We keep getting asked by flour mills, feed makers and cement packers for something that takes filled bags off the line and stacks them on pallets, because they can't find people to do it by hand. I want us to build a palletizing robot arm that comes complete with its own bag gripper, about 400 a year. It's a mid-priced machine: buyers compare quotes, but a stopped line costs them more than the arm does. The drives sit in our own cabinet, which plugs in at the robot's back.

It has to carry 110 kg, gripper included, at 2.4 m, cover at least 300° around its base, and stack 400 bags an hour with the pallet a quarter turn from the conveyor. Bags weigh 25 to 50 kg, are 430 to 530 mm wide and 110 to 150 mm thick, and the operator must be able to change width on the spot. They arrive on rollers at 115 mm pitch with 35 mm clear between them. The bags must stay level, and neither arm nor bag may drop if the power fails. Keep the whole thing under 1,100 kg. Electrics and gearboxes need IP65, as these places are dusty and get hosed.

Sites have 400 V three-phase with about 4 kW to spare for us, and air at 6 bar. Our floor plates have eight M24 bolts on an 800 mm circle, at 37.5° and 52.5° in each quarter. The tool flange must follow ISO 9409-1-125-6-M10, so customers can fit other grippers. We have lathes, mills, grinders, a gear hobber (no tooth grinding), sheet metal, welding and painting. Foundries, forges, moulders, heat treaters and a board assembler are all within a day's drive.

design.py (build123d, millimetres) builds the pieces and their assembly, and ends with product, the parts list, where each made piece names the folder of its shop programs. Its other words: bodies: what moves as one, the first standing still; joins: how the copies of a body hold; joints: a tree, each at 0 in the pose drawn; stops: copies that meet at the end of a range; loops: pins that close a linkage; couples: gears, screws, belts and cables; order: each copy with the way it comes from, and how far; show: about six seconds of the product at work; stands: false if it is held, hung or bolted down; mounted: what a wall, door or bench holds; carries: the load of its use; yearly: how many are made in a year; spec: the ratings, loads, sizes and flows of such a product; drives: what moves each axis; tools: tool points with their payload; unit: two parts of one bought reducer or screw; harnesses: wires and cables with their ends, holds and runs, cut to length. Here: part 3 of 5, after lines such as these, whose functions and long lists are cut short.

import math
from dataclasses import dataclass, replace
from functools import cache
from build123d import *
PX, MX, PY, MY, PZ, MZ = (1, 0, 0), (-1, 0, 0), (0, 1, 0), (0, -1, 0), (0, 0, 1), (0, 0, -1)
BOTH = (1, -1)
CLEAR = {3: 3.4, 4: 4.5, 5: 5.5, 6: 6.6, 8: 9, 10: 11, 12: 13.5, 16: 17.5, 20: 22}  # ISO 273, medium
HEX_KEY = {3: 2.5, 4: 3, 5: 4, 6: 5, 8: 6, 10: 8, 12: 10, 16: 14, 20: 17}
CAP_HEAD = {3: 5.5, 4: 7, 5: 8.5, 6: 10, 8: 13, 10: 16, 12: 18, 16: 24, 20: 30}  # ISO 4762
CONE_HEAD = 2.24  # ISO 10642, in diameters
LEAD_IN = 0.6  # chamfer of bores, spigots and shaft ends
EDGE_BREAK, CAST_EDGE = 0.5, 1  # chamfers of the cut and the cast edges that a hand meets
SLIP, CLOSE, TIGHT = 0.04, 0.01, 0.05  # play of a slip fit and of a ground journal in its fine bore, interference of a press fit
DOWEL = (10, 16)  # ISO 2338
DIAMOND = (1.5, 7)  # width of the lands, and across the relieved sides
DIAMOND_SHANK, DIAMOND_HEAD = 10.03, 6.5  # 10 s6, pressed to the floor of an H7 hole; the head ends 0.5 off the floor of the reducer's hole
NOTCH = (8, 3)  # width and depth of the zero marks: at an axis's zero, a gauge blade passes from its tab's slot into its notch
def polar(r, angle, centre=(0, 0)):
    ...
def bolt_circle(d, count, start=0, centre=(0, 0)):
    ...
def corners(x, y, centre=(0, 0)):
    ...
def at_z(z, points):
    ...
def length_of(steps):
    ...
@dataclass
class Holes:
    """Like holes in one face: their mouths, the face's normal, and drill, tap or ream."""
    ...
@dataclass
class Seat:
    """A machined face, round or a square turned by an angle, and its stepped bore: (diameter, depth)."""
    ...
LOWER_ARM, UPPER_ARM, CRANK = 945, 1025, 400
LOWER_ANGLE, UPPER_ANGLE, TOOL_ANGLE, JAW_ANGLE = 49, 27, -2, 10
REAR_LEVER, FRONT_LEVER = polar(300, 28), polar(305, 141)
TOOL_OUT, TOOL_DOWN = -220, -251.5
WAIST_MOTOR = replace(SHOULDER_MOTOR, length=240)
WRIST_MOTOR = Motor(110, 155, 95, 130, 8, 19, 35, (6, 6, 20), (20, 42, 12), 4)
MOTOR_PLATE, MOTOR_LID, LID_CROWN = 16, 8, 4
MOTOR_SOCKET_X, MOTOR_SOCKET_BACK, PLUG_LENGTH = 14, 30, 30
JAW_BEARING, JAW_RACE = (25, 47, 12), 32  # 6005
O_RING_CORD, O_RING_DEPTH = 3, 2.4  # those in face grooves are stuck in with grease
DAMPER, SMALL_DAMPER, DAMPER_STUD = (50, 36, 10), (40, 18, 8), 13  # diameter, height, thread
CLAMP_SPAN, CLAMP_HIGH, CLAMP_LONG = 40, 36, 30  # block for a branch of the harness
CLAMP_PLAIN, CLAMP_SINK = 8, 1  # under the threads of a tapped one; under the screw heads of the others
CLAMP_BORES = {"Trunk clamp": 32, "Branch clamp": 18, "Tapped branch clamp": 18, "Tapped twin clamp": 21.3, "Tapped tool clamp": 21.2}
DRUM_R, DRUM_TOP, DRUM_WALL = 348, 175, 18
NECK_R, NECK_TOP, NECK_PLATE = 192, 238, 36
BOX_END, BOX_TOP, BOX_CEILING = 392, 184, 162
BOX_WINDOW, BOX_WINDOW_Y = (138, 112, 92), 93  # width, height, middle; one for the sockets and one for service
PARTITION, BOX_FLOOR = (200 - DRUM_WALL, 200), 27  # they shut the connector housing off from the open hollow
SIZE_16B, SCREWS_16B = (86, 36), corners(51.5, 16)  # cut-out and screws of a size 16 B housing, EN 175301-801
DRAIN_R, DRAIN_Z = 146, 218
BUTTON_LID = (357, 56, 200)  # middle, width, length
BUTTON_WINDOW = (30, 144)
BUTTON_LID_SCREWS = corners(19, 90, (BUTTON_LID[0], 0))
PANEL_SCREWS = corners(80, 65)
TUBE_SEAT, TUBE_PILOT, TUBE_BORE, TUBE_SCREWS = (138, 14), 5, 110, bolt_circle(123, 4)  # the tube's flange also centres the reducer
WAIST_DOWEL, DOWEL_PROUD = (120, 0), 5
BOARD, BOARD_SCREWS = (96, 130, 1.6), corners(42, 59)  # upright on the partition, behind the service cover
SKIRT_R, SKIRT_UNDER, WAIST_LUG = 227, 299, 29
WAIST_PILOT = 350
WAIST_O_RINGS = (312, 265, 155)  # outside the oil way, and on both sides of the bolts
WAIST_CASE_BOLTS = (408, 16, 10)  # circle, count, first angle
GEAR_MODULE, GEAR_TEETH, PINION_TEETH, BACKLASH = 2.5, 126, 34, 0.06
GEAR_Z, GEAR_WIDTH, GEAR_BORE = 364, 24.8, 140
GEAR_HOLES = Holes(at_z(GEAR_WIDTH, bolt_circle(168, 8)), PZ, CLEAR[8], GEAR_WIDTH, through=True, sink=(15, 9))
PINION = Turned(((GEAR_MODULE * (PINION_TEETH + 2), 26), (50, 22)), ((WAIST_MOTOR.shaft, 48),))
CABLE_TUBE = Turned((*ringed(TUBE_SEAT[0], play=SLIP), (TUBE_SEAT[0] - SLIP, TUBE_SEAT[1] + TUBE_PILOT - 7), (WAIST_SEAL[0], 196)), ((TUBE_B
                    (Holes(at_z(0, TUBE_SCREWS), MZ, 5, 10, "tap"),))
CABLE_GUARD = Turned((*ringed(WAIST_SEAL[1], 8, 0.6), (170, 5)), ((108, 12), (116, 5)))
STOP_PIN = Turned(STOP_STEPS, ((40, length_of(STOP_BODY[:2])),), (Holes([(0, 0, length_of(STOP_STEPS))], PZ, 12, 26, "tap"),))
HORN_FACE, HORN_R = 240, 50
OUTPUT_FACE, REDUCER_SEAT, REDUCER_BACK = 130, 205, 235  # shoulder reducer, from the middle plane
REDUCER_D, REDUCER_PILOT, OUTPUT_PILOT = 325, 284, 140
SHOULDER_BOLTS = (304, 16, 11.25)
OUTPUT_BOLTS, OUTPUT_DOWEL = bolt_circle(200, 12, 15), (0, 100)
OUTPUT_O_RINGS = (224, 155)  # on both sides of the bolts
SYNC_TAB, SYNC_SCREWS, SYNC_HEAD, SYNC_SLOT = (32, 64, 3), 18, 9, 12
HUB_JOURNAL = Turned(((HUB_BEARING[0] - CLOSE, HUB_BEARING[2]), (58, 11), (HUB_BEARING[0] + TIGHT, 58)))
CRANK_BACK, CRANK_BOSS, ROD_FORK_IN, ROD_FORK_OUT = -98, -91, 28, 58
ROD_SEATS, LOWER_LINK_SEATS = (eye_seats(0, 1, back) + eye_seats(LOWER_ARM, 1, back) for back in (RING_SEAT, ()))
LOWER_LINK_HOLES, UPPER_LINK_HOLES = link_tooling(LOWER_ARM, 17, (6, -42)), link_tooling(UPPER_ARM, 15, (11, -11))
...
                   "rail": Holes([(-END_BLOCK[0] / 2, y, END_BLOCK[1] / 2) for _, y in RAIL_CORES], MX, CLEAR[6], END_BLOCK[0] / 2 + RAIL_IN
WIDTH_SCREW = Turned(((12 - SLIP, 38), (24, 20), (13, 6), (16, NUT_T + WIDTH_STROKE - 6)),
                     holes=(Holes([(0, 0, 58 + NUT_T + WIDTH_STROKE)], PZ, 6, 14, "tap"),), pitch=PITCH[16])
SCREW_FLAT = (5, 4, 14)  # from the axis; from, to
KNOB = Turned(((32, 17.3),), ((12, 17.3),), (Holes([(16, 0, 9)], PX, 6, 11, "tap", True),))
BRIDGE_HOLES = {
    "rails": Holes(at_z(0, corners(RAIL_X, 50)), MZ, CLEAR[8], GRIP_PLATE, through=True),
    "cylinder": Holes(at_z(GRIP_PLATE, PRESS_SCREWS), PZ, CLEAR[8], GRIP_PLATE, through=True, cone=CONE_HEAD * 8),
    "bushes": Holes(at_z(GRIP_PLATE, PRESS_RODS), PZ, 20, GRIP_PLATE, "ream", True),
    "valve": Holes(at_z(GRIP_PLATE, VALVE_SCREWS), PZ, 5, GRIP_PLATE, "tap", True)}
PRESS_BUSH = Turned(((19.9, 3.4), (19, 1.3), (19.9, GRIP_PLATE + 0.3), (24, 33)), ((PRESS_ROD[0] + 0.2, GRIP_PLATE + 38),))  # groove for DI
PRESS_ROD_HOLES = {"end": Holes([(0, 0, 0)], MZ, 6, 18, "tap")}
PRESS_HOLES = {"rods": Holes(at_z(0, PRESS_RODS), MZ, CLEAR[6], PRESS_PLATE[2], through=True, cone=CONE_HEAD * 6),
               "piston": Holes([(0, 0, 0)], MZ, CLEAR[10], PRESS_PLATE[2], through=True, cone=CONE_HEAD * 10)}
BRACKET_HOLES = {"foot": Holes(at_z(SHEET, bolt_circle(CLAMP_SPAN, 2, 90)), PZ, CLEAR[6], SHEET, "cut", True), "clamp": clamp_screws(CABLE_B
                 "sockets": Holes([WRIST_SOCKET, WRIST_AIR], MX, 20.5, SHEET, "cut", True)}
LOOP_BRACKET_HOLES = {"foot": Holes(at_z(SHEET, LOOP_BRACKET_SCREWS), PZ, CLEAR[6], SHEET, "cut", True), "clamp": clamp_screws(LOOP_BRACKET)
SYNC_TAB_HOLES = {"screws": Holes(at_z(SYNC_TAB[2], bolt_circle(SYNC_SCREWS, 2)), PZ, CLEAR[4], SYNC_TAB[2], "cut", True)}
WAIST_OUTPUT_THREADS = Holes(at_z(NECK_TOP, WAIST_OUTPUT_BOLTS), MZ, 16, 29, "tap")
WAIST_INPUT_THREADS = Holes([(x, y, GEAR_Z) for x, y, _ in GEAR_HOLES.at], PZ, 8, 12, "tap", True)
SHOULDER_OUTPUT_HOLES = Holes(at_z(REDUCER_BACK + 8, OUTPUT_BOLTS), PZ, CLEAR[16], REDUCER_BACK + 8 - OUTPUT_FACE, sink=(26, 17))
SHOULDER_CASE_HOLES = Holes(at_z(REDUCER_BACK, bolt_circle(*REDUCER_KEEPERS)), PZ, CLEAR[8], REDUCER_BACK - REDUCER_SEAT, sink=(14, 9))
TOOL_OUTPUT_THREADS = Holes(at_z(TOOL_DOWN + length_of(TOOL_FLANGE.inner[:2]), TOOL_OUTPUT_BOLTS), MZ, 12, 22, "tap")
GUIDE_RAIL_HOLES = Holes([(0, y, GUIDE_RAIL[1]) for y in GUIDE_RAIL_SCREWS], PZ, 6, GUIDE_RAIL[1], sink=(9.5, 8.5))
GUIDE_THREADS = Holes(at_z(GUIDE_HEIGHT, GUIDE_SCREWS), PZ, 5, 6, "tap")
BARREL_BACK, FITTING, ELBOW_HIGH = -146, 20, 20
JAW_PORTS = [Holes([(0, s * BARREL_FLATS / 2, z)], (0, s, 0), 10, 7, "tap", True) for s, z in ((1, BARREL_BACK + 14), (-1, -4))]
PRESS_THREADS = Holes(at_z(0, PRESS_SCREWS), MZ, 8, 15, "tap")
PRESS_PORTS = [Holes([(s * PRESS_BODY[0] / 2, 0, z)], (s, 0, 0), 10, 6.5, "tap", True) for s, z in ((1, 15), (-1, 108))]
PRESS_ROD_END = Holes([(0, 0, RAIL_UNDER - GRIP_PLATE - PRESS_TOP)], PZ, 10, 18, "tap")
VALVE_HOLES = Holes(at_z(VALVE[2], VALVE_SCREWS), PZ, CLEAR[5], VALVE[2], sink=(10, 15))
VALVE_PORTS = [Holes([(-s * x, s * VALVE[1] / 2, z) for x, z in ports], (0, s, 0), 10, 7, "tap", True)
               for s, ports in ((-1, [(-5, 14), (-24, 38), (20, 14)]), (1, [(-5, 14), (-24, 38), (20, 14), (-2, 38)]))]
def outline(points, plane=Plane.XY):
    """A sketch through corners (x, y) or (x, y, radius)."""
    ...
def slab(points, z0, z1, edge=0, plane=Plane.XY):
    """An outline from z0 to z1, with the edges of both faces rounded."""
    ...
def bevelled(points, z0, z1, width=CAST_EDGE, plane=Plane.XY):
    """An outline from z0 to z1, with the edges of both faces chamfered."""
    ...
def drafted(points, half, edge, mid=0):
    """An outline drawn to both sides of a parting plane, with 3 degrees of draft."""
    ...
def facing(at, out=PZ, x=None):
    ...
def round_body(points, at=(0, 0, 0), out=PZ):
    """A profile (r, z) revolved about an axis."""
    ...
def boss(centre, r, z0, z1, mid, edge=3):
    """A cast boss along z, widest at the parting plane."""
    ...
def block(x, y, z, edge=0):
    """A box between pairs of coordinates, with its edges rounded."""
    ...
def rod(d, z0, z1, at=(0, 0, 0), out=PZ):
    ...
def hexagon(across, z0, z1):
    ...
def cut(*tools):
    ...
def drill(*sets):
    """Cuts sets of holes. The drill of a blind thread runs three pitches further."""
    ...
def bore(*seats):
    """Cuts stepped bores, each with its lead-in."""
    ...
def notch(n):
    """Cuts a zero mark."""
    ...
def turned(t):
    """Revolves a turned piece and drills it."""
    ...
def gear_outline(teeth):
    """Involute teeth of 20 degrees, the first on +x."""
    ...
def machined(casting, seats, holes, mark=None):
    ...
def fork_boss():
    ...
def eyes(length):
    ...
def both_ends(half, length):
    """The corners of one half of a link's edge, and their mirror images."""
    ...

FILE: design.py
@cache
def lower_link_casting():
    """Bowed to clear the motor flange, with a rib along its inner edge."""
    inner, outer = (both_ends(edge, LOWER_ARM) for edge in LOWER_LINK_WEB)
    rib = both_ends([(20, -36, 0), (56, -36, 6), (58, inner[0][1] - 12 - LINK_RIB, 8), (inner[1][0] - 3, inner[1][1] - LINK_RIB, inner[1][2] + LINK_RIB)], LOWER_ARM)
    with BuildPart() as part:
        add(drafted(inner + outer[::-1], 9, 4))
        add(drafted([(x, y + 0.5, r) for x, y, r in inner] + rib[::-1], 17, 4))
        add(eyes(LOWER_ARM))
    return part.part


def make_lower_link():
    return machined(lower_link_casting(), LOWER_LINK_SEATS, LOWER_LINK_HOLES)


def upper_beam(rows, wall=0):
    with BuildPart() as part:
        for x, under, top, half, corner in rows:
            with BuildSketch(Plane.YZ.offset(x)), Locations(((under + top) / 2, 0)):
                RectangleRounded(top - under - 2 * wall, 2 * (half - wall), corner - wall)
        loft()
    return part.part


@cache
def upper_arm_room():
    """The hollow of the upper arm, with its windows."""
    with BuildPart() as part:
        add(upper_beam(UPPER_ARM_ROWS, UPPER_WALL))
        add(block((-962, 225), (-100, 200), (-100, 100)), mode=Mode.INTERSECT)
        cut(rod(2 * ELBOW_HUB[0] - 8, -100, 100))
        cut(*(block((u - 16, u + 16), (v - 29, v + 29), (w, 80), 3) for u, v, w in UPPER_CLAMPS))
        with BuildSketch():
            for start, end, height in UPPER_WINDOWS:
                SlotCenterPoint((Vector(start) + Vector(end)) / 2, end, height)
        extrude(amount=62, both=True)
    return part.part


@cache
def upper_arm_casting():
    with BuildPart() as part:
        add(upper_beam(UPPER_ARM_ROWS))
        add(drafted([(-150, 50, 10), (-30, -46, 20), (30, -46, 20), (130, 40, 10)], 46, 6))
        add(boss((0, 0), ELBOW_HUB[0], -ELBOW_HUB[1], ELBOW_HUB[1], 0, 1))
        add(boss((-UPPER_ARM, 0), TIP_HUB[0], -TIP_HUB[1], TIP_HUB[1], 0))
        add(boss((CRANK, 0), 53, -55, 55, 0, 6))
        add(fork_boss())
        cut(upper_arm_room(), *(rod(d, -80, 80, (x, 0, 0)) for x, d in UPPER_CORES.items()))
        cut(slab([(215, -30), (335, 16, 10), (335, 100), (480, 100), (480, -100), (215, -100)], -ROD_FORK_IN, ROD_FORK_IN, 4))
        for (start, end, height), wall in zip(UPPER_WINDOWS, UPPER_WINDOW_WALLS):  # bevelled rims
            with BuildSketch(Plane.XY.offset(wall - 4)) as mouth:
                SlotCenterPoint((Vector(start) + Vector(end)) / 2, end, height - 1)
            bevel = extrude(mouth.sketch, 8, taper=-45, mode=Mode.PRIVATE)
            cut(bevel, bevel.mirror(Plane.XY))
        add([round_body([(0, -34), (13, -34), (SMALL_DAMPER[0] / 2, -6, 3), (SMALL_DAMPER[0] / 2, 0), (0, 0)], p, TAIL_DAMPER_OUT) for p in TAIL_DAMPERS])
        for (u, v, w), _ in SHELVES:
            add(block((u - 32, u + 32), (v - SHELF_T, v), (SHELF_END, w + 47), 3))
    return part.part


def make_upper_arm():
    return machined(upper_arm_casting(), UPPER_ARM_SEATS, UPPER_ARM_HOLES)


@cache
def triangle_casting():
    pivots = [(0, 0), REAR_LEVER, FRONT_LEVER]
    with BuildPart() as part:
        for width, half, corner in ((PLATE_BAR, PLATE_WEB, 12), (15, PLATE_RIB, 22)):  # the open web, and the rib along it
            with BuildSketch(Plane.XY.offset(PLATE_MID)) as bars:
                Polygon(*pivots, align=None)
                offset(amount=width / 2)
                for pivot, r in zip(pivots, PLATE_BOSSES):  # both flare into the bosses
                    with Locations(pivot):
                        Circle(r - 1.5)
                fillet(bars.vertices().filter_by(lambda v: sum(v in e.vertices() for e in bars.edges().filter_by(GeomType.LINE))), corner)
                with BuildSketch(mode=Mode.SUBTRACT) as window:
                    Polygon(*pivots, align=None)
                    offset(amount=-width / 2)
                    fillet(window.vertices(), corner)
            extrude(amount=half, taper=4)
            fillet(part.faces().sort_by(Axis.Z)[-1].edges(), 4)
        mirror(about=Plane.XY.offset(PLATE_MID))
        add(boss((0, 0), PLATE_BOSSES[0], *PLATE_HUB, PLATE_MID))
        roots = part.edges().filter_by(GeomType.CIRCLE).filter_by(lambda e: (e.arc_center - Vector(0, 0, PLATE_MID - PLATE_RIB)).length < 0.01)
        fillet(roots, PLATE_BLEND)
        add(boss(REAR_LEVER, PLATE_BOSSES[1], PLATE_REAR_BACK, HORN_FACE, PLATE_MID))
        cut(round_body([(0, PLATE_REAR_BACK - 2), (32, PLATE_REAR_BACK - 2), (26, PLATE_REAR_DISH, 4), (0, PLATE_REAR_DISH)], (*REAR_LEVER, 0)))
        add(boss(FRONT_LEVER, PLATE_BOSSES[2], PLATE_FRONT_FACE, PLATE_FRONT_BACK, PLATE_MID))
        cut(round_body([(0, PLATE_FRONT_DISH), (15, PLATE_FRONT_DISH, 4), (18, PLATE_FRONT_BACK + 3), (0, PLATE_FRONT_BACK + 3)], (*FRONT_LEVER, 0)))
    return part.part


def make_triangular_plate():
    return machined(triangle_casting(), PLATE_SEATS, PLATE_HOLES)


@cache
def wrist_casting():
    axis, pad = (TOOL_OUT, 0, 0), WRIST_MOTOR.size / 2 + 1
    with BuildPart() as part:
        add(slab(WRIST_NEAR_CHEEK, WRIST_IN, WRIST_OUT - 3, 6))
        cut(slab(WRIST_PANEL, WRIST_OUT - 15, WRIST_OUT + 20, 7))
        chamfer(part.faces().sort_by(Axis.Z)[-1].inner_wires()[0].edges(), CAST_EDGE)
        add(slab(WRIST_FAR_CHEEK, 3 - WRIST_OUT, -WRIST_IN, 6))
        add(slab([(TOOL_OUT, -141), (-99, -141, 30), (-28, -84, 4), (-38, -72, 4), (-104, -122, 20), (TOOL_OUT, -122)], -WRIST_IN - 8, WRIST_IN + 8))
        add(round_body([(0, WRIST_UNDER), (WRIST_RING_R, WRIST_UNDER, 2), (WRIST_RING_R, -136, 6), (80, WRIST_PAD - 4, 10), (0, WRIST_PAD - 4)], axis, PY))
        add(bevelled([(x, z, 10) for x, z in (corners(pad, pad, (TOOL_OUT, 0))[k] for k in (0, 1, 3, 2))], -WRIST_PAD, 130, plane=Plane.XZ))
        for side in BOTH:
            add(boss((0, 0), 49, *sorted((side * (TIP_HUB[1] + 4), side * WRIST_OUT)), side * 80))
        add(boss(FRONT_LEVER, 45, WRIST_IN, WRIST_HORN_FACE, 80))
        add(block((TOOL_OUT - 17, TOOL_OUT + 17), (WRIST_UNDER + 2, -138), (90, WRIST_RING_R + 1), CAST_EDGE))
        add(block((WRIST_CLAMP[0] - 16, WRIST_CLAMP[0] + 16), (WRIST_CLAMP[1] - 30, WRIST_CLAMP[1] + 30), (-WRIST_OUT - 4, -90), 3))
    return part.part


def make_wrist_housing():
    return machined(wrist_casting(), WRIST_SEATS, WRIST_HOLES)


# ======================================================================== Turned and geared pieces of the arm
def key_depth(key):
    return {6: 3.5, 7: 4, 8: 5}[key[1]]


def keyway_reach(shaft, key):
    return shaft / 2 + key[1] - key_depth(key) + 0.3


def hub_keyway(shaft, key, z0, z1):
    return block((0, keyway_reach(shaft, key)), (-key[0] / 2, key[0] / 2), (z0, z1))


def make_cable_tube():
    return turned(CABLE_TUBE)


def make_cable_guard():
    return turned(CABLE_GUARD)


def make_stop_pin():
    return turned(STOP_PIN)


def make_centre_gear():
    with BuildPart() as part:
        extrude(gear_outline(GEAR_TEETH), GEAR_WIDTH, dir=PZ)
        bore(Seat((0, 0, GEAR_WIDTH), PZ, 0, ((GEAR_BORE, GEAR_WIDTH),)))
        drill(GEAR_HOLES)
    return part.part


def make_waist_pinion():
    with BuildPart() as part:
        extrude(gear_outline(PINION_TEETH), length_of(PINION.outer), dir=PZ)
        add(turned(replace(PINION, outer=((PINION.outer[0][0] + 0.02, PINION.outer[0][1]), PINION.outer[1]))), mode=Mode.INTERSECT)
        cut(hub_keyway(WAIST_MOTOR.shaft, WAIST_MOTOR.key, 0, length_of(PINION.outer)))
    return part.part


def make_hub_journal():
    return turned(HUB_JOURNAL)


def make_rod_pin():
    return turned(ROD_PIN)


def make_rod_pin_cup():
    return turned(ROD_CUP)


def make_link_pin():
    return turned(LINK_PIN)


def make_link_cap():
    return turned(LINK_CAP)


def make_link_spacer():
    return turned(LINK_SPACER)


def make_link_ring():
    return turned(LINK_RING)


def make_support_ring():
    return turned(SUPPORT_RING)


def make_near_journal():
    return turned(NEAR_JOURNAL)


def make_far_journal():
    return turned(FAR_JOURNAL)


def make_elbow_sleeve():
    return turned(ELBOW_SLEEVE)


def make_wrist_sleeve():
    return turned(WRIST_SLEEVE)


def make_plate_cap():
    return turned(PLATE_CAP)


def make_elbow_cap():
    return turned(ELBOW_CAP)

def make_wrist_journal():
    return turned(WRIST_JOURNAL)


def make_wrist_cap():
    return turned(WRIST_CAP)


def make_tool_flange():
    with BuildPart() as part:
        add(turned(TOOL_FLANGE))
        notch(FLANGE_NOTCH)
    return part.part


# ======================================================================== Sheet pieces of the arm
def rectangle(x, y, r=0):
    return [(x[0], y[0], r), (x[1], y[0], r), (x[1], y[1], r), (x[0], y[1], r)]


def centred(wide, high, r=0, centre=(0, 0)):
    return rectangle((centre[0] - wide / 2, centre[0] + wide / 2), (centre[1] - high / 2, centre[1] + high / 2), r)


def plate(points, thickness, holes, seats=()):
    with BuildPart() as part:
        extrude(outline(points), thickness, dir=PZ)
        bore(*seats)
        drill(*holes.values())
    return part.part


def make_bottom_plate():
    with BuildPart() as part:
        with BuildSketch():
            Circle(DRUM_R - 1)
            cut(outline(rectangle((PARTITION[1] + 6, BOX_END), (-DRUM_R, DRUM_R))))
        extrude(amount=BOTTOM_SHEET)
        drill(*BOTTOM_HOLES.values())
    return part.part


def panel_outline():
    return centred(BOX_WINDOW[0] + 42, BOX_WINDOW[1] + 38, 8)


def make_connector_plate():
    with BuildPart() as part:
        extrude(outline(panel_outline()), SHEET)
        cut(slab(centred(*SIZE_16B, 2, POWER_SOCKET), 0, SHEET))
        drill(*PANEL_HOLES.values())
    return part.part


def make_service_cover():
    return plate(panel_outline(), SHEET, COVER_HOLES)


def lid_outline():
    return centred(*BUTTON_LID[1:], 6, (BUTTON_LID[0], 0))


def make_button_lid():
    return plate(lid_outline(), SHEET, LID_HOLES)


def gasket(edge, window, screws):
    with BuildPart() as part:
        with BuildSketch():
            add(outline(edge))
            cut(outline(window))
            with Locations(screws):
                Circle(SLEEVE_D / 2, mode=Mode.SUBTRACT)
        extrude(amount=GASKET)
    return part.part


def make_panel_gasket():
    return gasket(panel_outline(), centred(*BOX_WINDOW[:2], 10), PANEL_SCREWS)


def make_lid_gasket():
    return gasket(lid_outline(), centred(*BUTTON_WINDOW, 8, (BUTTON_LID[0], 0)), BUTTON_LID_SCREWS)


def make_sync_tab():
    """The fixed zero mark of an axis, set at calibration."""
    wide, high, thick = SYNC_TAB
    tip, half = SYNC_HEAD - high, NOTCH[0] / 2
    first, *others = rectangle((-wide / 2, wide / 2), (tip, SYNC_HEAD), 2)
    return plate([first, (-half, tip, 1), (-half, tip + SYNC_SLOT, 1), (half, tip + SYNC_SLOT, 1), (half, tip, 1), *others], thick, SYNC_TAB_HOLES)


def flat_x(b, height, allowance=0):
    """Where a height on a bracket's flange lies before bending."""
    return b.face + 4 * SHEET - allowance - height


def bracket_flat(b, allowance=0):
    return outline([(x, y, 5) for x, y in b.foot] + [(flat_x(b, height, allowance), y, 5) for y, height in b.flange])


def bent_bracket(b, holes):
    bend, line = Axis((b.face + 2 * SHEET, 0, 2 * SHEET), PY), Plane.YZ.offset(b.face + 2 * SHEET)
    with BuildPart() as part:
        extrude(bracket_flat(b), SHEET, dir=PZ)
        flange = part.part.split(line, Keep.BOTTOM).rotate(bend, 90)
        split(bisect_by=line, keep=Keep.TOP)
        revolve(part.faces().sort_by(Axis.X)[0], bend, 90)
        add(flange)
        drill(*holes.values())
    return part.part


def make_cable_bracket():
    return bent_bracket(CABLE_BRACKET, BRACKET_HOLES)


def make_loop_bracket():
    return bent_bracket(LOOP_BRACKET, LOOP_BRACKET_HOLES)


# ======================================================================== Gripper
def make_top_plate():
    return plate(centred(*TOP_PLATE, 3), GRIP_PLATE, TOP_PLATE_HOLES, TOP_PLATE_SEATS)


def make_centring_ring():
    return turned(CENTRING_RING)


def make_rail_spacer():
    return plate(centred(SPACER_H, TOP_PLATE[1]), SPACER_H, SPACER_HOLES)


def rail_section():
    wide, high, _ = RAIL
    slot = [(x, -y) for x, y in T_SLOT[::-1]] + [(-x, -y) for x, y in T_SLOT]
    mouths = [((0, high / 2), 0), ((0, -high / 2), 180), *(((s * wide / 2, y), -90 * s) for s in BOTH for _, y in RAIL_CORES)]
    with BuildSketch() as sketch:
        RectangleRounded(wide, high, 2)
        for mouth, angle in mouths:
            with Locations(Location(mouth, angle)):
                Polygon(*slot, align=None, mode=Mode.SUBTRACT)
        with Locations(RAIL_CORES):
            Circle(RAIL_CORE_D / 2, mode=Mode.SUBTRACT)
        Polygon((12.5, -4.5), (12.5, 4.5), (9, 4.5), (4.5, 9), (-4.5, 9), (-9, 4.5), (-12.5, 4.5), (-12.5, -4.5), (-9, -4.5), (-4.5, -9), (4.5, -9), (9, -4.5), align=None, mode=Mode.SUBTRACT)
    return sketch.sketch


def make_rail():
    with BuildPart() as part:
        extrude(rail_section(), RAIL[2] / 2, both=True)
    return part.part


def carriage_outline():
    (back, front), gap = CARRIAGE_Y, LEVER_T / 2 + 5
    return [(-CARRIAGE_X, back + 60, 4), (-CARRIAGE_X + 40, back, 8), (CARRIAGE_X - 15, back, 4), (CARRIAGE_X, back + 60, 4), (CARRIAGE_X, front, 3),
            (RAIL_IN - 12, front, 3), (RAIL_IN - 30, JAW_Y + 10, 8), (CYLINDER_X + gap, JAW_Y + 10, 3),  # a bay for the hoses
            (CYLINDER_X + gap, JAW_Y - 40, 8), (CYLINDER_X - gap, JAW_Y - 40, 8), (CYLINDER_X - gap, front, 3), (-CARRIAGE_X, front, 3)]


def make_carriage():
    return machined(bevelled(carriage_outline(), 0, GRIP_PLATE, EDGE_BREAK), (), CARRIAGE_HOLES)


def make_bearing_block():
    top = CARRIAGE_UNDER - JAW_Z
    return plate(rectangle((-BLOCK[0] / 2, BLOCK[0] / 2), (top - BLOCK[1], top)), BLOCK[2], BLOCK_HOLES, BLOCK_SEATS)


def make_jaw_shaft():
    with BuildPart() as part:
        with BuildSketch(Plane.YZ):
            Circle(JAW_BEARING[0] / 2)
        extrude(amount=SHAFT_HALF, both=True)
        chamfer([e for f in part.faces().filter_by(Plane.YZ) for e in f.edges()], LEAD_IN)
        with BuildSketch(Plane.XY.offset(JAW_BEARING[0] / 2 - key_depth(JAW_KEY))), Locations([(x, 0) for x in SHAFT_KEYS]):
            SlotOverall(KEYSEAT, JAW_KEY[0])
        extrude(amount=JAW_KEY[1], mode=Mode.SUBTRACT)
        drill(*SHAFT_HOLES.values())
    return part.part


def distance_tube(length):
    with BuildPart() as part:
        with BuildSketch():
            Circle(TUBE_D / 2)
            Circle(TUBE_D / 2 - TUBE_WALL, mode=Mode.SUBTRACT)
        extrude(amount=length)
    return part.part


def make_short_tube():
    return distance_tube(TUBE_LONG[-1])


def make_long_tube():
    return distance_tube(TUBE_LONG[1])


def make_shaft_spacer():
    return turned(SHAFT_SPACER)


def make_jaw_arm():
    with BuildPart() as part:
        extrude(outline(JAW_ARM_SIDE), JAW_ARM_T, dir=PZ)
        drill(*JAW_ARM_HOLES.values())
        cut(hub_keyway(JAW_BEARING[0], JAW_KEY, 0, JAW_ARM_T))
    return part.part


def lever_outline():
    with BuildSketch() as sketch:
        Circle(LEVER_HUB)
        with Locations(LEVER_PIN):
            Circle(LEVER_EYE)
        right, left = (JAW_ANGLE - s * math.degrees(math.acos((LEVER_HUB - LEVER_EYE) / LEVER)) for s in BOTH)
        Polygon(polar(LEVER_HUB, right), polar(LEVER_EYE, right, LEVER_PIN), polar(LEVER_EYE, left, LEVER_PIN), polar(LEVER_HUB, left), align=None)
    return sketch.sketch


def make_jaw_lever():
    with BuildPart() as part:
        extrude(lever_outline(), LEVER_T, dir=PZ)
        drill(*LEVER_HOLES.values())
        cut(hub_keyway(JAW_BEARING[0], JAW_KEY, 0, LEVER_T))
    return part.part


def jaw_bar(holes):
    with BuildPart() as part:
        extrude(outline(centred(*BAR[1:], BAR_CORNER, (0, BAR[2] / 2)), Plane.YZ), BAR[0] / 2, both=True)
        chamfer([e for f in part.faces().filter_by(Plane.YZ) for e in f.edges()], EDGE_BREAK)
        drill(*holes.values())
    return part.part


def make_upper_bar():
    return jaw_bar(UPPER_BAR_HOLES)


def make_lower_bar():
    return jaw_bar(LOWER_BAR_HOLES)


def tine_flat(length):
    """A tine in the flat: wide between the bars, narrow below them, with a round tip."""
    step = BAR_DOWN[1] + BAR[1] / 2 - TINE_TOP
    half = [(0, TINE_WIDE / 2, 2), (step - 4, TINE_WIDE / 2, 2), (step, TINE_NARROW / 2, 4), (length, TINE_NARROW / 2, TINE_NARROW / 2 - 1)]
    return [(x, -y, r) for x, y, r in half] + half[::-1]


def make_tine():
    centre = (TINE_DROP, 0, TINE_T + TINE_RADIUS)
    with BuildPart() as part:
        extrude(outline(tine_flat(TINE_DROP + TINE_REACH)), TINE_T, dir=PZ)
        finger = part.part.split(Plane.YZ.offset(TINE_DROP), Keep.TOP).rotate(Axis(centre, MY), TINE_BEND)
        split(bisect_by=Plane.YZ.offset(TINE_DROP), keep=Keep.BOTTOM)
        revolve(part.faces().sort_by(Axis.X)[-1], Axis(centre, MY), TINE_BEND)
        add(finger)
        drill(*TINE_HOLES.values())
    return part.part


def make_trunnion_bracket():
    foot = CARRIAGE_TOP - CYLINDER_Z
    return plate([(-22, foot), (22, foot), (22, 22, 16), (-22, 22, 16)], GRIP_PLATE, TRUNNION_HOLES)


def make_clevis_pin():
    return turned(CLEVIS_PIN)


def make_width_nut():
    foot = CARRIAGE_TOP - RAIL_MID
    return plate(rectangle((-NUT[0] / 2, NUT[0] / 2), (foot, foot + NUT[1])), NUT_T, NUT_HOLES)


def make_end_block():
    half = END_BLOCK[0] / 2
    return plate(rectangle((-half, RAIL_IN - WIDTH_SCREW_X), (-half, half)), END_BLOCK[1], END_BLOCK_HOLES)


def make_width_screw():
    with BuildPart() as part:
        add(turned(WIDTH_SCREW))
        cut(block((SCREW_FLAT[0], 10), (-10, 10), SCREW_FLAT[1:]))
    return part.part


def make_width_knob():
    return turned(KNOB)


def make_bridge():
    return plate(centred(*BRIDGE, 3), GRIP_PLATE, BRIDGE_HOLES)


def make_press_bush():
    return turned(PRESS_BUSH)


def make_press_rod():
    with BuildPart() as part:
        with BuildSketch():
            Circle(PRESS_ROD[0] / 2)
        extrude(amount=PRESS_ROD[1])
        chamfer(part.edges().sort_by(Axis.Z)[-1], LEAD_IN)
        drill(*PRESS_ROD_HOLES.values())
    return part.part


def make_press_plate():
    return plate(centred(*PRESS_PLATE[:2], 15), PRESS_PLATE[2], PRESS_HOLES)


# ======================================================================== Standard parts
def socket_screw(head, d, length, key, top):
    with BuildPart() as part:
        revolve(outline([(0, -length), (d / 2 - 0.5, -length), (d / 2, 0.5 - length), *head, (0, top)], Plane.XZ), Axis.Z)
        cut(hexagon(key, top - d / 2 * (0.7 if top < d else 1), top))
    return part.part


def make_screw(standard, d, length):
    r = d / 2
    if standard == "ISO4762":
        return socket_screw([(r, 0), (CAP_HEAD[d] / 2, 0), (CAP_HEAD[d] / 2, 0.9 * d), (CAP_HEAD[d] / 2 - 0.1 * d, d)], d, length, HEX_KEY[d], d)
    if standard == "ISO7380":
        return socket_screw([(r, 0), (0.875 * d, 0), (0.875 * d, 0.12 * d), (0.55 * d, 0.55 * d, 0.3 * d)], d, length, 0.625 * d, 0.55 * d)
    if standard == "ISO10642":
        return socket_screw([(r, r - CONE_HEAD * r), (CONE_HEAD * r, 0)], d, length, round(0.64 * d), 0)
    return socket_screw([(r, 0)], d, length, d / 2, 0)


def make_ring(inner, outer, thickness):
    return round_body(rectangle((inner / 2, outer / 2), (0, thickness)))


def make_nut(d, across, high, collar=0):
    with BuildPart() as part:
        add(hexagon(across, 0, high))
        if collar:
            add(rod(across - 1.5, high, collar))
        cut(rod(d, 0, high + collar))
    return part.part


def make_pin(d, length, start=0):
    with BuildPart() as part:
        add(rod(d, start, start + length))
        chamfer(part.edges().filter_by(GeomType.CIRCLE), 1)
    return part.part


def make_diamond_pin():
    """A dowel whose head is relieved to two lands, on +x and -x."""
    d, shank, (land, across) = DOWEL[0], DOWEL[1] - DOWEL_PROUD, DIAMOND
    with BuildPart() as part:
        add(make_pin(d - SLIP, shank + DIAMOND_HEAD))
        flank = [(d / 2 - SLIP, land / 2), (0, across / 2), (SLIP - d / 2, land / 2), (-d / 2, d), (d / 2, d)]
        cut(*(slab([(x, s * y) for x, y in flank], shank, shank + DIAMOND_HEAD) for s in BOTH))
        add([make_pin(DIAMOND_SHANK, shank), rod(DIAMOND_SHANK, 1, shank)])
    return part.part


def make_lock_nut(d, outer, high):
    """DIN 981."""
    with BuildPart() as part:
        add(round_body([(d / 2, 0), (outer / 2 - 4, 0), (outer / 2, 2.5), (outer / 2, high), (d / 2, high)]))
        with PolarLocations(outer / 2, 4):
            Box(5, 6, 3 * high, mode=Mode.SUBTRACT)
    return part.part


def make_open_ring(inner, outer, thickness, gap):
    with BuildPart() as part:
        add(make_ring(inner, outer, thickness))
        cut(block((0, outer), (-gap / 2, gap / 2), (0, thickness)))
    return part.part


def make_key(key):
    """DIN 6885 A, lying along x on z = 0."""
    with BuildPart() as part:
        with BuildSketch():
            SlotOverall(key[2], key[0])
        extrude(amount=key[1])
    return part.part


def make_square_key(key):
    """DIN 6885 B."""
    return slab(centred(key[2], key[0]), 0, key[1])


def make_o_ring(inner):
    with BuildPart() as part:
        Torus((inner + O_RING_CORD) / 2, O_RING_CORD / 2)
    return part.part


def o_ring_groove(inner, z, into):
    return round_body(rectangle((inner / 2 - 0.5, inner / 2 + O_RING_CORD + 0.5), sorted((z, z + into * O_RING_DEPTH))))


def make_lip_seal(size):
    r, outer, width = size[0] / 2, size[1] / 2, size[2]
    return round_body([(r, 1), (r + 2, 1), (r + 2.5, width - 2), (outer - 2, width - 2), (outer - 2, 0), (outer, 0), (outer, width), (r + 1, width), (r, 3)])


def make_taper_cup(size):
    outer, width = size[1] / 2, size[2]
    return round_body([(outer - 5, 0), (outer, 0, 1), (outer, 0.78 * width), (outer - 2, 0.78 * width)])


def make_taper_cone(size):
    """The inner ring with its rollers."""
    r, outer, width = size[0] / 2, size[1] / 2 - 0.03, size[2]
    return round_body([(r, 0), (r + 4, 0), (r + 4, 0.13 * width), (outer - 4.5, 0.13 * width), (outer - 2, 0.78 * width), (r + 7, 0.85 * width), (r + 7, width), (r, width, 1)])


def raceway(size, gap=0):
    r, end = size[1] / 2 - gap, size[2] / 2 - 2.5
    return [(r - 6.5, -end), (r - 4, -2), (r - 4, 2), (r - 6.5, end)]


def make_spherical_outer(size):
    r, half = size[1] / 2, size[2] / 2
    return round_body([(r - 6.5, -half), (r, -half, 1), (r, half, 1), (r - 6.5, half), *raceway(size)[::-1]])


def make_spherical_inner(size):
    """The inner ring with its rollers."""
    r, half = size[0] / 2, size[2] / 2
    return round_body([(r, -half, 1), (r + 5, -half), (r + 5, 2.5 - half), *raceway(size, 0.03), (r + 5, half - 2.5), (r + 5, half), (r, half, 1)])


def make_stud_part(d, length, head):
    """A round head, given by its profile, on a threaded stud."""
    return round_body([(0, -length), (d / 2, -length), (d / 2, 0), *head, (0, head[-1][1])])


def make_damper(d, high, thread):
    return make_stud_part(thread, DAMPER_STUD, [(d / 2, 0), (d / 2, 3), (d / 2 - high / 18, high, 3)])


def make_oil_plug():
    return socket_screw([(8, 0), (12, 0), (12, 5, 1)], 16, 12, 8, 5)


def make_grease_plug():
    return socket_screw([(5, 0), (7, 0), (7, 3, 0.5)], 10, 10, 5, 3)


def make_drain_valve():
    with BuildPart() as part:
        add(make_stud_part(16, 12, [(13, 0), (13, 14), (16, 14), (16, 26, 3)]))
        add(hexagon(30, 0, 10))
    return part.part


def make_guide_sleeve():
    return round_body([(12.5, -30), (14.9, -30), (14.9, 0), (20, 0), (20, 36, 2), (12.5, 36)])


def make_eye_bolt():
    with BuildPart() as part:
        add(make_stud_part(16, 27, [(17, 0), (16, 7), (8, 12)]))
        with Locations(Location((0, 0, 32), (90, 0, 0))):
            Torus(20, 5.5)
    return part.part


def make_clamp(hole, span=CLAMP_SPAN, high=CLAMP_HIGH, tapped=False):
    """A two-half harness clamp, shut: it stands on z = 0, and the bundle runs along x."""
    with BuildPart() as part:
        add(slab(centred(CLAMP_LONG, span + 14, 4), 0, high))
        flare = [(hole / 2 + 2, CLAMP_LONG / 2), (hole / 2, CLAMP_LONG / 2 - 6)]
        cut(round_body([(0, CLAMP_LONG / 2), *flare, *((r, -z) for r, z in flare[::-1]), (0, -CLAMP_LONG / 2)], (0, 0, high / 2), PX))
        cut(*(rod(d, 0, top, (0, s * span / 2, 0)) for s in BOTH for d, top in ((6, high), (CLEAR[6], CLAMP_PLAIN if tapped else high))))
        if not tapped:
            cut(*(rod(CAP_HEAD[6] + 1, high - CLAMP_SINK, high, (0, s * span / 2, 0)) for s in BOTH))
    return part.part


def make_marker_tie():
    with BuildPart() as part:
        add(slab(centred(41, 33, 7), 0, 7))
        cut(slab(centred(38, 30, 5.5), 0, 7))
    return part.part


# ======================================================================== Servo motors: flange on z = 0, sockets toward -y
def motor_section(m, inset=0):
    half = m.size / 2 - inset
    flat = (m.pcd / 2 - CAP_HEAD[m.screw] / 2 - 2.5 - inset) * math.sqrt(2) - half
    return [(half, -flat), (half, flat), (flat, half), (-flat, half), (-half, flat), (-half, -flat), (-flat, -half), (flat, -half)]


def motor_levels(m):
    """Where the stator begins and ends, where the brake and the rear wall begin, and the rim under the lid."""
    rim = m.length - MOTOR_LID
    wall = rim - 36 - m.bearing[2]
    return m.bearing[2] + 4, wall - m.size / 6 - 4, wall - m.size / 6, wall, rim


def motor_sockets(m):
    return Holes([(-s * MOTOR_SOCKET_X, -m.size / 2, m.length - MOTOR_SOCKET_BACK) for s in BOTH], MY, 16, 8, "tap", True)


def motor_lid_holes(m):
    return Holes(at_z(m.length - MOTOR_LID, motor_section(m, 4)), PZ, m.small_screw, 9.5, "tap", True)


def motor_o_ring(m):
    return m.spigot + (10 if m.size > 150 else 5)


def shaft_end(m):
    return Holes([(0, 0, -m.shaft_length)], MZ, m.key[1], 19, "tap")


def motor_key(m):
    return facing((m.shaft / 2 - key_depth(m.key), 0, -(m.shaft_length + 9) / 2), PX, PZ)


def make_motor_housing(m):
    *_, wall, rim = motor_levels(m)
    with BuildPart() as part:
        add(slab(centred(m.size, m.size, m.size / 10), 0, MOTOR_PLATE))
        add(slab([(*p, 4) for p in motor_section(m)], MOTOR_PLATE, rim))
        add([rod(2.4 * m.small_screw, MOTOR_PLATE, rim, (*p, 0)) for p in motor_section(m, 4)])
        add(rod(m.spigot - SLIP, -5, 0))
        with BuildSketch(Plane.XY.offset(wall)):  # seam of the connection box
            Rectangle(2 * m.size, 2 * m.size)
            Polygon(*motor_section(m, 1.5), align=None, mode=Mode.SUBTRACT)
        extrude(amount=2, mode=Mode.SUBTRACT)
        cut(rod(0.84 * m.size, m.bearing[2], wall), rod(0.84 * m.size, wall + m.bearing[2], rim), o_ring_groove(motor_o_ring(m), 0, 1))
        cut(rod(m.bearing[1], 0, rim), rod(m.bearing[0] + 1, -5, 0), *(rod(CLEAR[m.screw], 0, MOTOR_PLATE, (*p, 0)) for p in bolt_circle(m.pcd, 4, 45)))
        drill(motor_sockets(m), motor_lid_holes(m))
        cut(*(rod(24, 0, 5, p, MY) for p in motor_sockets(m).at))
    return part.part


def make_motor_lid(m):
    rim = m.length - MOTOR_LID
    with BuildPart() as part:
        add(slab([(*p, 8) for p in motor_section(m, -2)], rim, m.length))
        fillet(part.faces().sort_by(Axis.Z)[-1].edges(), 3)
        add(round_body([(0, rim), (m.size / 2 - 6, rim), (m.size / 2 - 6, m.length - 0.2), (m.size / 4, m.length + LID_CROWN, 2 * m.size), (0, m.length + LID_CROWN)]))
        drill(Holes(at_z(m.length, motor_section(m, 4)), PZ, CLEAR[m.small_screw], MOTOR_LID, sink=(2.6 * m.small_screw, 4)))
    return part.part


def make_motor_stator(m):
    start, end, *_ = motor_levels(m)
    inner, outer, head = 0.26 * m.size, 0.42 * m.size, m.size / 10
    with BuildPart() as part:
        add(round_body([(inner + 3, start, 4), (outer - 5, start, 4), (outer - 5, start + head), (outer, start + head), (outer, end - head), (outer - 5, end - head),
                        (outer - 5, end, 4), (inner + 3, end, 4), (inner + 3, end - head), (inner, end - head), (inner, start + head), (inner + 3, start + head)]))
        with PolarLocations(inner, 12):
            Box(m.size / 4, 2, 2 * m.length, mode=Mode.SUBTRACT)
    return part.part


def make_motor_rotor(m):
    start, end, _, wall, rim = motor_levels(m)
    r, drum, head = m.bearing[0] / 2 - 0.02, 0.26 * m.size - 0.8, m.size / 10
    with BuildPart() as part:
        add(round_body([(0, -m.shaft_length), (m.shaft / 2, -m.shaft_length), (m.shaft / 2, -9), (r, -9), (r, m.bearing[2] + 0.05), (r + 3, m.bearing[2] + 0.05),
                        (r + 3, start + head), (drum, start + head), (drum, end - head), (r + 3, end - head), (r + 3, wall - 0.05), (r, wall - 0.05),
                        (r, wall + m.bearing[2] - 1), (8, wall + m.bearing[2] - 1), (8, rim - 16), (0, rim - 16)]))
        cut(make_key(m.key).moved(motor_key(m)))
        drill(shaft_end(m))
    return part.part


def make_motor_brake(m):
    _, _, start, wall, _ = motor_levels(m)
    r, outer = m.bearing[0] / 2 + 3.5, 0.36 * m.size
    return round_body([(r, start), (outer, start), (outer, start + 4), (outer - 10, start + 4), (outer - 10, start + 8), (outer, start + 8), (outer, wall), (r, wall)])


def make_resolver():
    return make_ring(17, 80, 16)


def make_motor_plug():
    with BuildPart() as part:
        add(make_stud_part(16, 8, [(10, 0), (10, PLUG_LENGTH - 5), (7.5, PLUG_LENGTH)]))
        add([hexagon(20.5, 0, 5), hexagon(20.5, 12, 22)])
    return part.part


# ======================================================================== Cycloidal reducers
def sealed_spigot(r, z):
    """The end of a spigot, with the step for its O-ring."""
    return [(r - SLIP / 2, z - 3), (r - O_RING_DEPTH, z - 3), (r - O_RING_DEPTH, z)]


def waisted(r, z0, z1, gap=0):
    """The line between case and output, with the pin ring between the main bearings."""
    return [(r - gap, z0 - gap), (r - 8 - gap, z0 - gap), (r - 8 - gap, z1 + gap), (r - gap, z1 + gap)]


def make_waist_case():
    with BuildPart() as part:
        add(round_body([(165, NECK_TOP + 3), (NECK_R, NECK_TOP + 3), (NECK_R, SKIRT_UNDER), (WAIST_PILOT / 2 - SLIP / 2, SKIRT_UNDER), (WAIST_PILOT / 2 - SLIP / 2, 311),
                        (168, 311), (168, 335), (158, 350), (148, 350), *waisted(148, 285, 325)[::-1], (148, 272), (165, 272)]))
        with PolarLocations(0, *WAIST_CASE_BOLTS[1:]):
            add(slab(rectangle((NECK_R - 8, 215), (-18, 18), 4), SKIRT_UNDER - WAIST_LUG, SKIRT_UNDER))
        cut(o_ring_groove(365, SKIRT_UNDER, -1), *(rod(CLEAR[12], NECK_TOP, SKIRT_UNDER, (*p, 0)) for p in bolt_circle(*WAIST_CASE_BOLTS)))
    return part.part


def make_waist_output():
    with BuildPart() as part:
        add(round_body([(60.5, NECK_TOP), (164.95, NECK_TOP), (164.95, 271.95), (147.95, 271.95), *waisted(148, 285, 325, 0.05), (147.95, 350), (70.05, 350),
                        (70.05, 310), (76, 310), (76, 292), (60.5, 292)]))
        cut(*(o_ring_groove(size, NECK_TOP, 1) for size in WAIST_O_RINGS), rod(8, NECK_TOP, 272, (-DRAIN_R, 0, 0)))
        bore(Seat((0, 0, NECK_TOP), MZ, 0, ((TUBE_SEAT[0], TUBE_PILOT + 0.5),)))
        drill(WAIST_OUTPUT_THREADS, Holes(at_z(NECK_TOP, [WAIST_DOWEL]), MZ, DOWEL[0], DOWEL_PROUD + 2))
    return part.part


def make_waist_input():
    r = GEAR_BORE / 2 - SLIP / 2
    with BuildPart() as part:
        add(round_body([(62, 292.05), (75.9, 292.05), (75.9, 309.95), (r, 309.95), (r, GEAR_Z - 12), (95, GEAR_Z - 12), (95, GEAR_Z), (r, GEAR_Z), (r, GEAR_Z + 20), (62, GEAR_Z + 20)]))
        drill(WAIST_INPUT_THREADS)
    return part.part

def make_shoulder_case():
    r, end = REDUCER_PILOT / 2 - SLIP / 2, REDUCER_BACK + 9.5
    with BuildPart() as part:
        add(round_body([(124, OUTPUT_FACE + 10), (r, OUTPUT_FACE + 10, 2), (r, REDUCER_SEAT), (REDUCER_D / 2, REDUCER_SEAT), (REDUCER_D / 2, REDUCER_BACK), (r, REDUCER_BACK),
                        *sealed_spigot(REDUCER_PILOT / 2, end), (124, end), *waisted(124, 165, 215)[::-1]]))
        cut(*(rod(CLEAR[12], REDUCER_SEAT, REDUCER_BACK, (*p, 0)) for p in bolt_circle(*SHOULDER_BOLTS)))
        drill(SHOULDER_CASE_HOLES)
    return part.part


def make_shoulder_output():
    r, end = OUTPUT_PILOT / 2 - SLIP / 2, REDUCER_BACK + 8
    with BuildPart() as part:
        add(round_body([(0, OUTPUT_FACE - 5), (r, OUTPUT_FACE - 5, 1), (r, OUTPUT_FACE), (123.95, OUTPUT_FACE), *waisted(124, 165, 215, 0.05), (123.95, end), (26, end), (26, 185), (0, 185)]))
        cut(*(o_ring_groove(size, OUTPUT_FACE, 1) for size in OUTPUT_O_RINGS))
        drill(SHOULDER_OUTPUT_HOLES, Holes(at_z(OUTPUT_FACE, [OUTPUT_DOWEL]), MZ, DOWEL[0], DOWEL_PROUD + 2))
    return part.part


def make_input_gear(m, d):
    """A reducer's input gear, keyed on the motor's shaft."""
    tip, screw = -m.shaft_length - 35, shaft_end(m).d
    with BuildPart() as part:
        add(round_body([(0, tip), (d / 2, tip, 1), (d / 2, tip + 25), (d / 2 - 1, tip + 26), (d / 2 - 1, -9), (m.shaft / 2, -9), (m.shaft / 2, -m.shaft_length), (0, -m.shaft_length)]))
        cut(hub_keyway(m.shaft, m.key, -m.shaft_length, 0))
        drill(Holes([(0, 0, tip)], MZ, CLEAR[screw], 35, sink=(CAP_HEAD[screw] + 2, 10)))
    return part.part


def make_tool_case():
    r, rim, end = TOOL_REDUCER_PILOT / 2 - SLIP / 2, WRIST_UNDER - TOOL_REDUCER_RIM, WRIST_UNDER + 23.5
    with BuildPart() as part:
        add(round_body([(64, rim - 20), (r, rim - 20, 1), (r, rim), (TOOL_REDUCER_D / 2, rim, 1), (TOOL_REDUCER_D / 2, WRIST_UNDER), (r, WRIST_UNDER),
                        *sealed_spigot(TOOL_REDUCER_PILOT / 2, end), (64, end), *waisted(64, rim, WRIST_UNDER)[::-1]]))
        cut(*(rod(CLEAR[8], rim, WRIST_UNDER, (*p, 0)) for p in bolt_circle(*TOOL_CASE_BOLTS)))
    return part.part


def make_tool_output():
    r, face, rim, end = TOOL_OUTPUT_D / 2 - SLIP / 2, TOOL_OUTPUT_THREADS.at[0][2], WRIST_UNDER - TOOL_REDUCER_RIM, WRIST_UNDER + 20
    with BuildPart() as part:
        add(round_body([(0, face), (r, face, 1), (r, face + 5), (63.95, face + 5), *waisted(64, rim, WRIST_UNDER, 0.05), (63.95, end), (17, end), (17, rim + 4), (0, rim + 4)]))
        drill(TOOL_OUTPUT_THREADS)
    return part.part


# ======================================================================== Electrics
def make_measuring_board():
    return plate(centred(*BOARD[:2]), BOARD[2], {"screws": Holes(at_z(BOARD[2], BOARD_SCREWS), PZ, 4.3, BOARD[2])})


def make_standoff():
    with BuildPart() as part:
        add([hexagon(7, 0, STANDOFF_H), rod(4, -STANDOFF_STUD, 0)])
        cut(rod(4, 2, STANDOFF_H))
    return part.part


def make_earth_stud():
    with BuildPart() as part:
        add([rod(6, -EARTH_STUD, 14), hexagon(10, 0, 5), hexagon(10, 6.2, 11.2)])
    return part.part


def make_battery():
    with BuildPart() as part:
        add(slab(centred(*BATTERY[:2], 5), 0, BATTERY[2]))
        add(slab(centred(BATTERY_EARS + 12, 14, 4), 0, 4))
        cut(*(rod(CLEAR[4], 0, 4, (*p, 0)) for p in bolt_circle(BATTERY_EARS, 2)))
    return part.part


def make_power_socket():
    wide, high = SIZE_16B
    with BuildPart() as part:
        add([slab(centred(122, 44, 4), 0, 4), slab(centred(wide + 8, 44, 5), 4, 29), slab(centred(wide - 2, high - 2, 3), -22, 0)])
        cut(slab(centred(wide, high, 3), 12, 29), *(rod(CLEAR[4], 0, 4, (*p, 0)) for p in SCREWS_16B))
    return part.part


def make_trunk_gland():
    """A split frame, whose cut-out passes the plugs."""
    with BuildPart() as part:
        add(slab(centred(*GLAND[:2], 5), 0, GLAND[2]))
        cut(rod(CLAMP_BORES["Trunk clamp"], 0, GLAND[2]), *(rod(CLEAR[4], 0, GLAND[2], (*p, 0)) for p in SCREWS_16B))
    return part.part


def make_panel_part(head, hollow=0, floor=6):
    """A socket, button or coupling on an M20 x 1.5 neck."""
    with BuildPart() as part:
        add(make_stud_part(20, 20, head))
        if hollow:
            cut(rod(hollow, floor, 40))
    return part.part


# ======================================================================== Bought parts of the gripper
def make_t_nut(d):
    """Its origin is the slot's mouth."""
    half = [(3.9, -0.5), (3.9, -T_SLOT[1][1]), (7.8, -T_SLOT[1][1]), (7.8, -4.9), (4.6, -8.1)]
    with BuildPart() as part:
        add(slab(half + [(-x, z) for x, z in half[::-1]], -9, 9, plane=Plane.YZ))
        cut(rod(d, -9, 0))
    return part.part


def make_rail_cap():
    with BuildPart() as part:
        add(slab(centred(*RAIL[:2], 2), 0, 4))
        barbs = [p for z in (-9, -6, -3) for p in ((2.9, z), (RAIL_CORE_D / 2 + TIGHT, z + 1.5), (RAIL_CORE_D / 2 + TIGHT, z + 2.5), (2.9, z + 2.5))]
        add([round_body([(0, -9), *barbs, (2.9, 0), (0, 0)], (*p, 0)) for p in RAIL_CORES])
    return part.part


def guide_section(gap=0):
    half = [(GUIDE_RAIL[0] / 2 + gap, 0), (GUIDE_RAIL[0] / 2 + gap, 7), (7.5 + gap, 9.5), (7.5 + gap, 11.5), (GUIDE_RAIL[0] / 2 + gap, 14), (GUIDE_RAIL[0] / 2 + gap, GUIDE_RAIL[1] + gap)]
    return half + [(-x, z) for x, z in half[::-1]]


def make_guide_rail():
    with BuildPart() as part:
        add(slab(guide_section(), -GUIDE_RAIL[2] / 2, GUIDE_RAIL[2] / 2, plane=Plane.XZ))
        drill(GUIDE_RAIL_HOLES)
    return part.part


def make_guide_block(length=GUIDE_BLOCK[1], wiper=False):
    with BuildPart() as part:
        add(slab(rectangle((wiper - GUIDE_BLOCK[0] / 2, GUIDE_BLOCK[0] / 2 - wiper), (4.6, GUIDE_HEIGHT - wiper), 1.5), -length / 2, length / 2, plane=Plane.XZ))
        cut(slab(guide_section(0.03), -length, length, plane=Plane.XZ))
        if not wiper:
            drill(GUIDE_THREADS)
    return part.part


def make_jaw_barrel():
    """A round cylinder along z, rod toward +z, with its trunnions on x."""
    front, back = 18, BARREL_BACK
    with BuildPart() as part:
        add(round_body([(0, back - 2), (16, back - 2, 1), (16, back), (36, back, 3), (36, back + 28), (34, back + 28), (34, -18), (36, -18), (36, front, 2), (10.05, front),
                        (10.05, -18), (JAW_BORE / 2, -18), (JAW_BORE / 2, -38 - JAW_STROKE), (0, -38 - JAW_STROKE)]))
        add(block((-BARREL_FLATS / 2, BARREL_FLATS / 2), (-BARREL_FLATS / 2, BARREL_FLATS / 2), (back - 5, front)), mode=Mode.INTERSECT)
        add([rod(14 - SLIP, 30, TRUNNION_X + 6, out=(s, 0, 0)) for s in BOTH])
        add(rod(JAW_LOCK[0], 30, JAW_LOCK[1], (0, 0, back + 14), PX))
        cut(*(rod(8, back - 2, back + 12, (*p, 0)) for p in bolt_circle(54, 4, 45)))
        drill(*JAW_PORTS)
        for port, reach in zip(JAW_PORTS, (20, -20)):  # air ways
            x, y, z = port.at[0]
            cut(rod(5, -12, 0, port.at[0], port.out), rod(5, *sorted((0, reach)), (x, y * 0.7, z)))
    return part.part


def make_jaw_piston():
    """Piston, rod and clevis, from the clevis pin."""
    head = TRUNNION_Y - JAW_Y - 18 - JAW_STROKE + JAW_OUT
    with BuildPart() as part:
        add(slab([(-12, -50, 2), (12, -50, 2), (12, 14, 8), (-12, 14, 8)], -LEVER_T, LEVER_T, plane=Plane.YZ))
        cut(block((-LEVER_T / 2 - 0.4, LEVER_T / 2 + 0.4), (-15, 15), (-32, 20)), rod(12, -LEVER_T, LEVER_T, out=PX))
        add([rod(20, head, -50), rod(JAW_BORE - 0.1, head - 20, head)])
    return part.part


def make_press_barrel():
    """Mounting face on z = 0, rod toward +z."""
    with BuildPart() as part:
        add(slab(centred(PRESS_BODY[0], PRESS_BODY[0], 8), 0, PRESS_BODY[1]))
        cut(rod(50, 14, 29 + PRESS_TRAVEL[1] - PRESS_TRAVEL[0]), rod(20.1, 20, PRESS_BODY[1]))
        drill(PRESS_THREADS, *PRESS_PORTS)
        cut(*(rod(4, -12, 0, port.at[0], port.out) for port in PRESS_PORTS))
    return part.part


def make_press_piston():
    head = 14 + PRESS_TRAVEL[1]
    with BuildPart() as part:
        add([rod(49.9, head, head + 15), rod(20, head, PRESS_ROD_END.at[0][2])])
        drill(PRESS_ROD_END)
    return part.part


def make_valve_block():
    with BuildPart() as part:
        add(slab(centred(*VALVE[:2], 3), 0, VALVE[2]))
        cut(*(block((x - 1, x + 1), (-40, 40), (VALVE[2] - 6, VALVE[2])) for x in (-28, -9, 9, 28)))
        drill(VALVE_HOLES, *VALVE_PORTS)
    return part.part


def make_fitting():
    with BuildPart() as part:
        add([make_stud_part(10, 6, [(6.5, 0), (6.5, FITTING)]), hexagon(14, 0, 8)])
        cut(rod(5, -6, FITTING))
    return part.part


def make_regulator():
    """A straight fitting with a pressure regulator; its locked knob points along +x."""
    with BuildPart() as part:
        add([make_stud_part(10, 6, [(8, 0), (8, REGULATOR - 10), (6.5, REGULATOR - 10), (6.5, REGULATOR)]), hexagon(17, 0, 6)])
        add(round_body([(0, 0), (7, 0), (7, 20), (5, 20), (5, 30, 1), (0, 30)], (0, 0, 18), PX))
        cut(rod(5, -6, REGULATOR))
    return part.part


def make_bulkhead_elbow():
    """A push-in elbow on an M20 x 1.5 neck; the hose leaves toward +x."""
    with BuildPart() as part:
        add([make_stud_part(20, 20, [(13, 0), (13, 5), (8, 5), (8, CLAMP_HIGH / 2 + 8, 3)]), rod(14, 0, FITTING, (0, 0, CLAMP_HIGH / 2), PX)])
        cut(rod(6, -20, CLAMP_HIGH / 2 + 3), rod(5, 0, FITTING, (0, 0, CLAMP_HIGH / 2), PX))
    return part.part


def make_flow_valve():
    """An elbow with a throttle; the hose leaves toward +x."""
    with BuildPart() as part:
        add([make_stud_part(10, 6, [(8, 0), (8, ELBOW_HIGH + 8), (4, ELBOW_HIGH + 8), (4, ELBOW_HIGH + 14)]), hexagon(17, 0, 6)])
        add(round_body([(0, -16), (11, -16, 3), (11, -6), (7, -6), (7, FITTING), (0, FITTING)], (0, 0, ELBOW_HIGH), PX))
        cut(rod(5, -6, ELBOW_HIGH), rod(5, 0, FITTING, (0, 0, ELBOW_HIGH), PX))
    return part.part
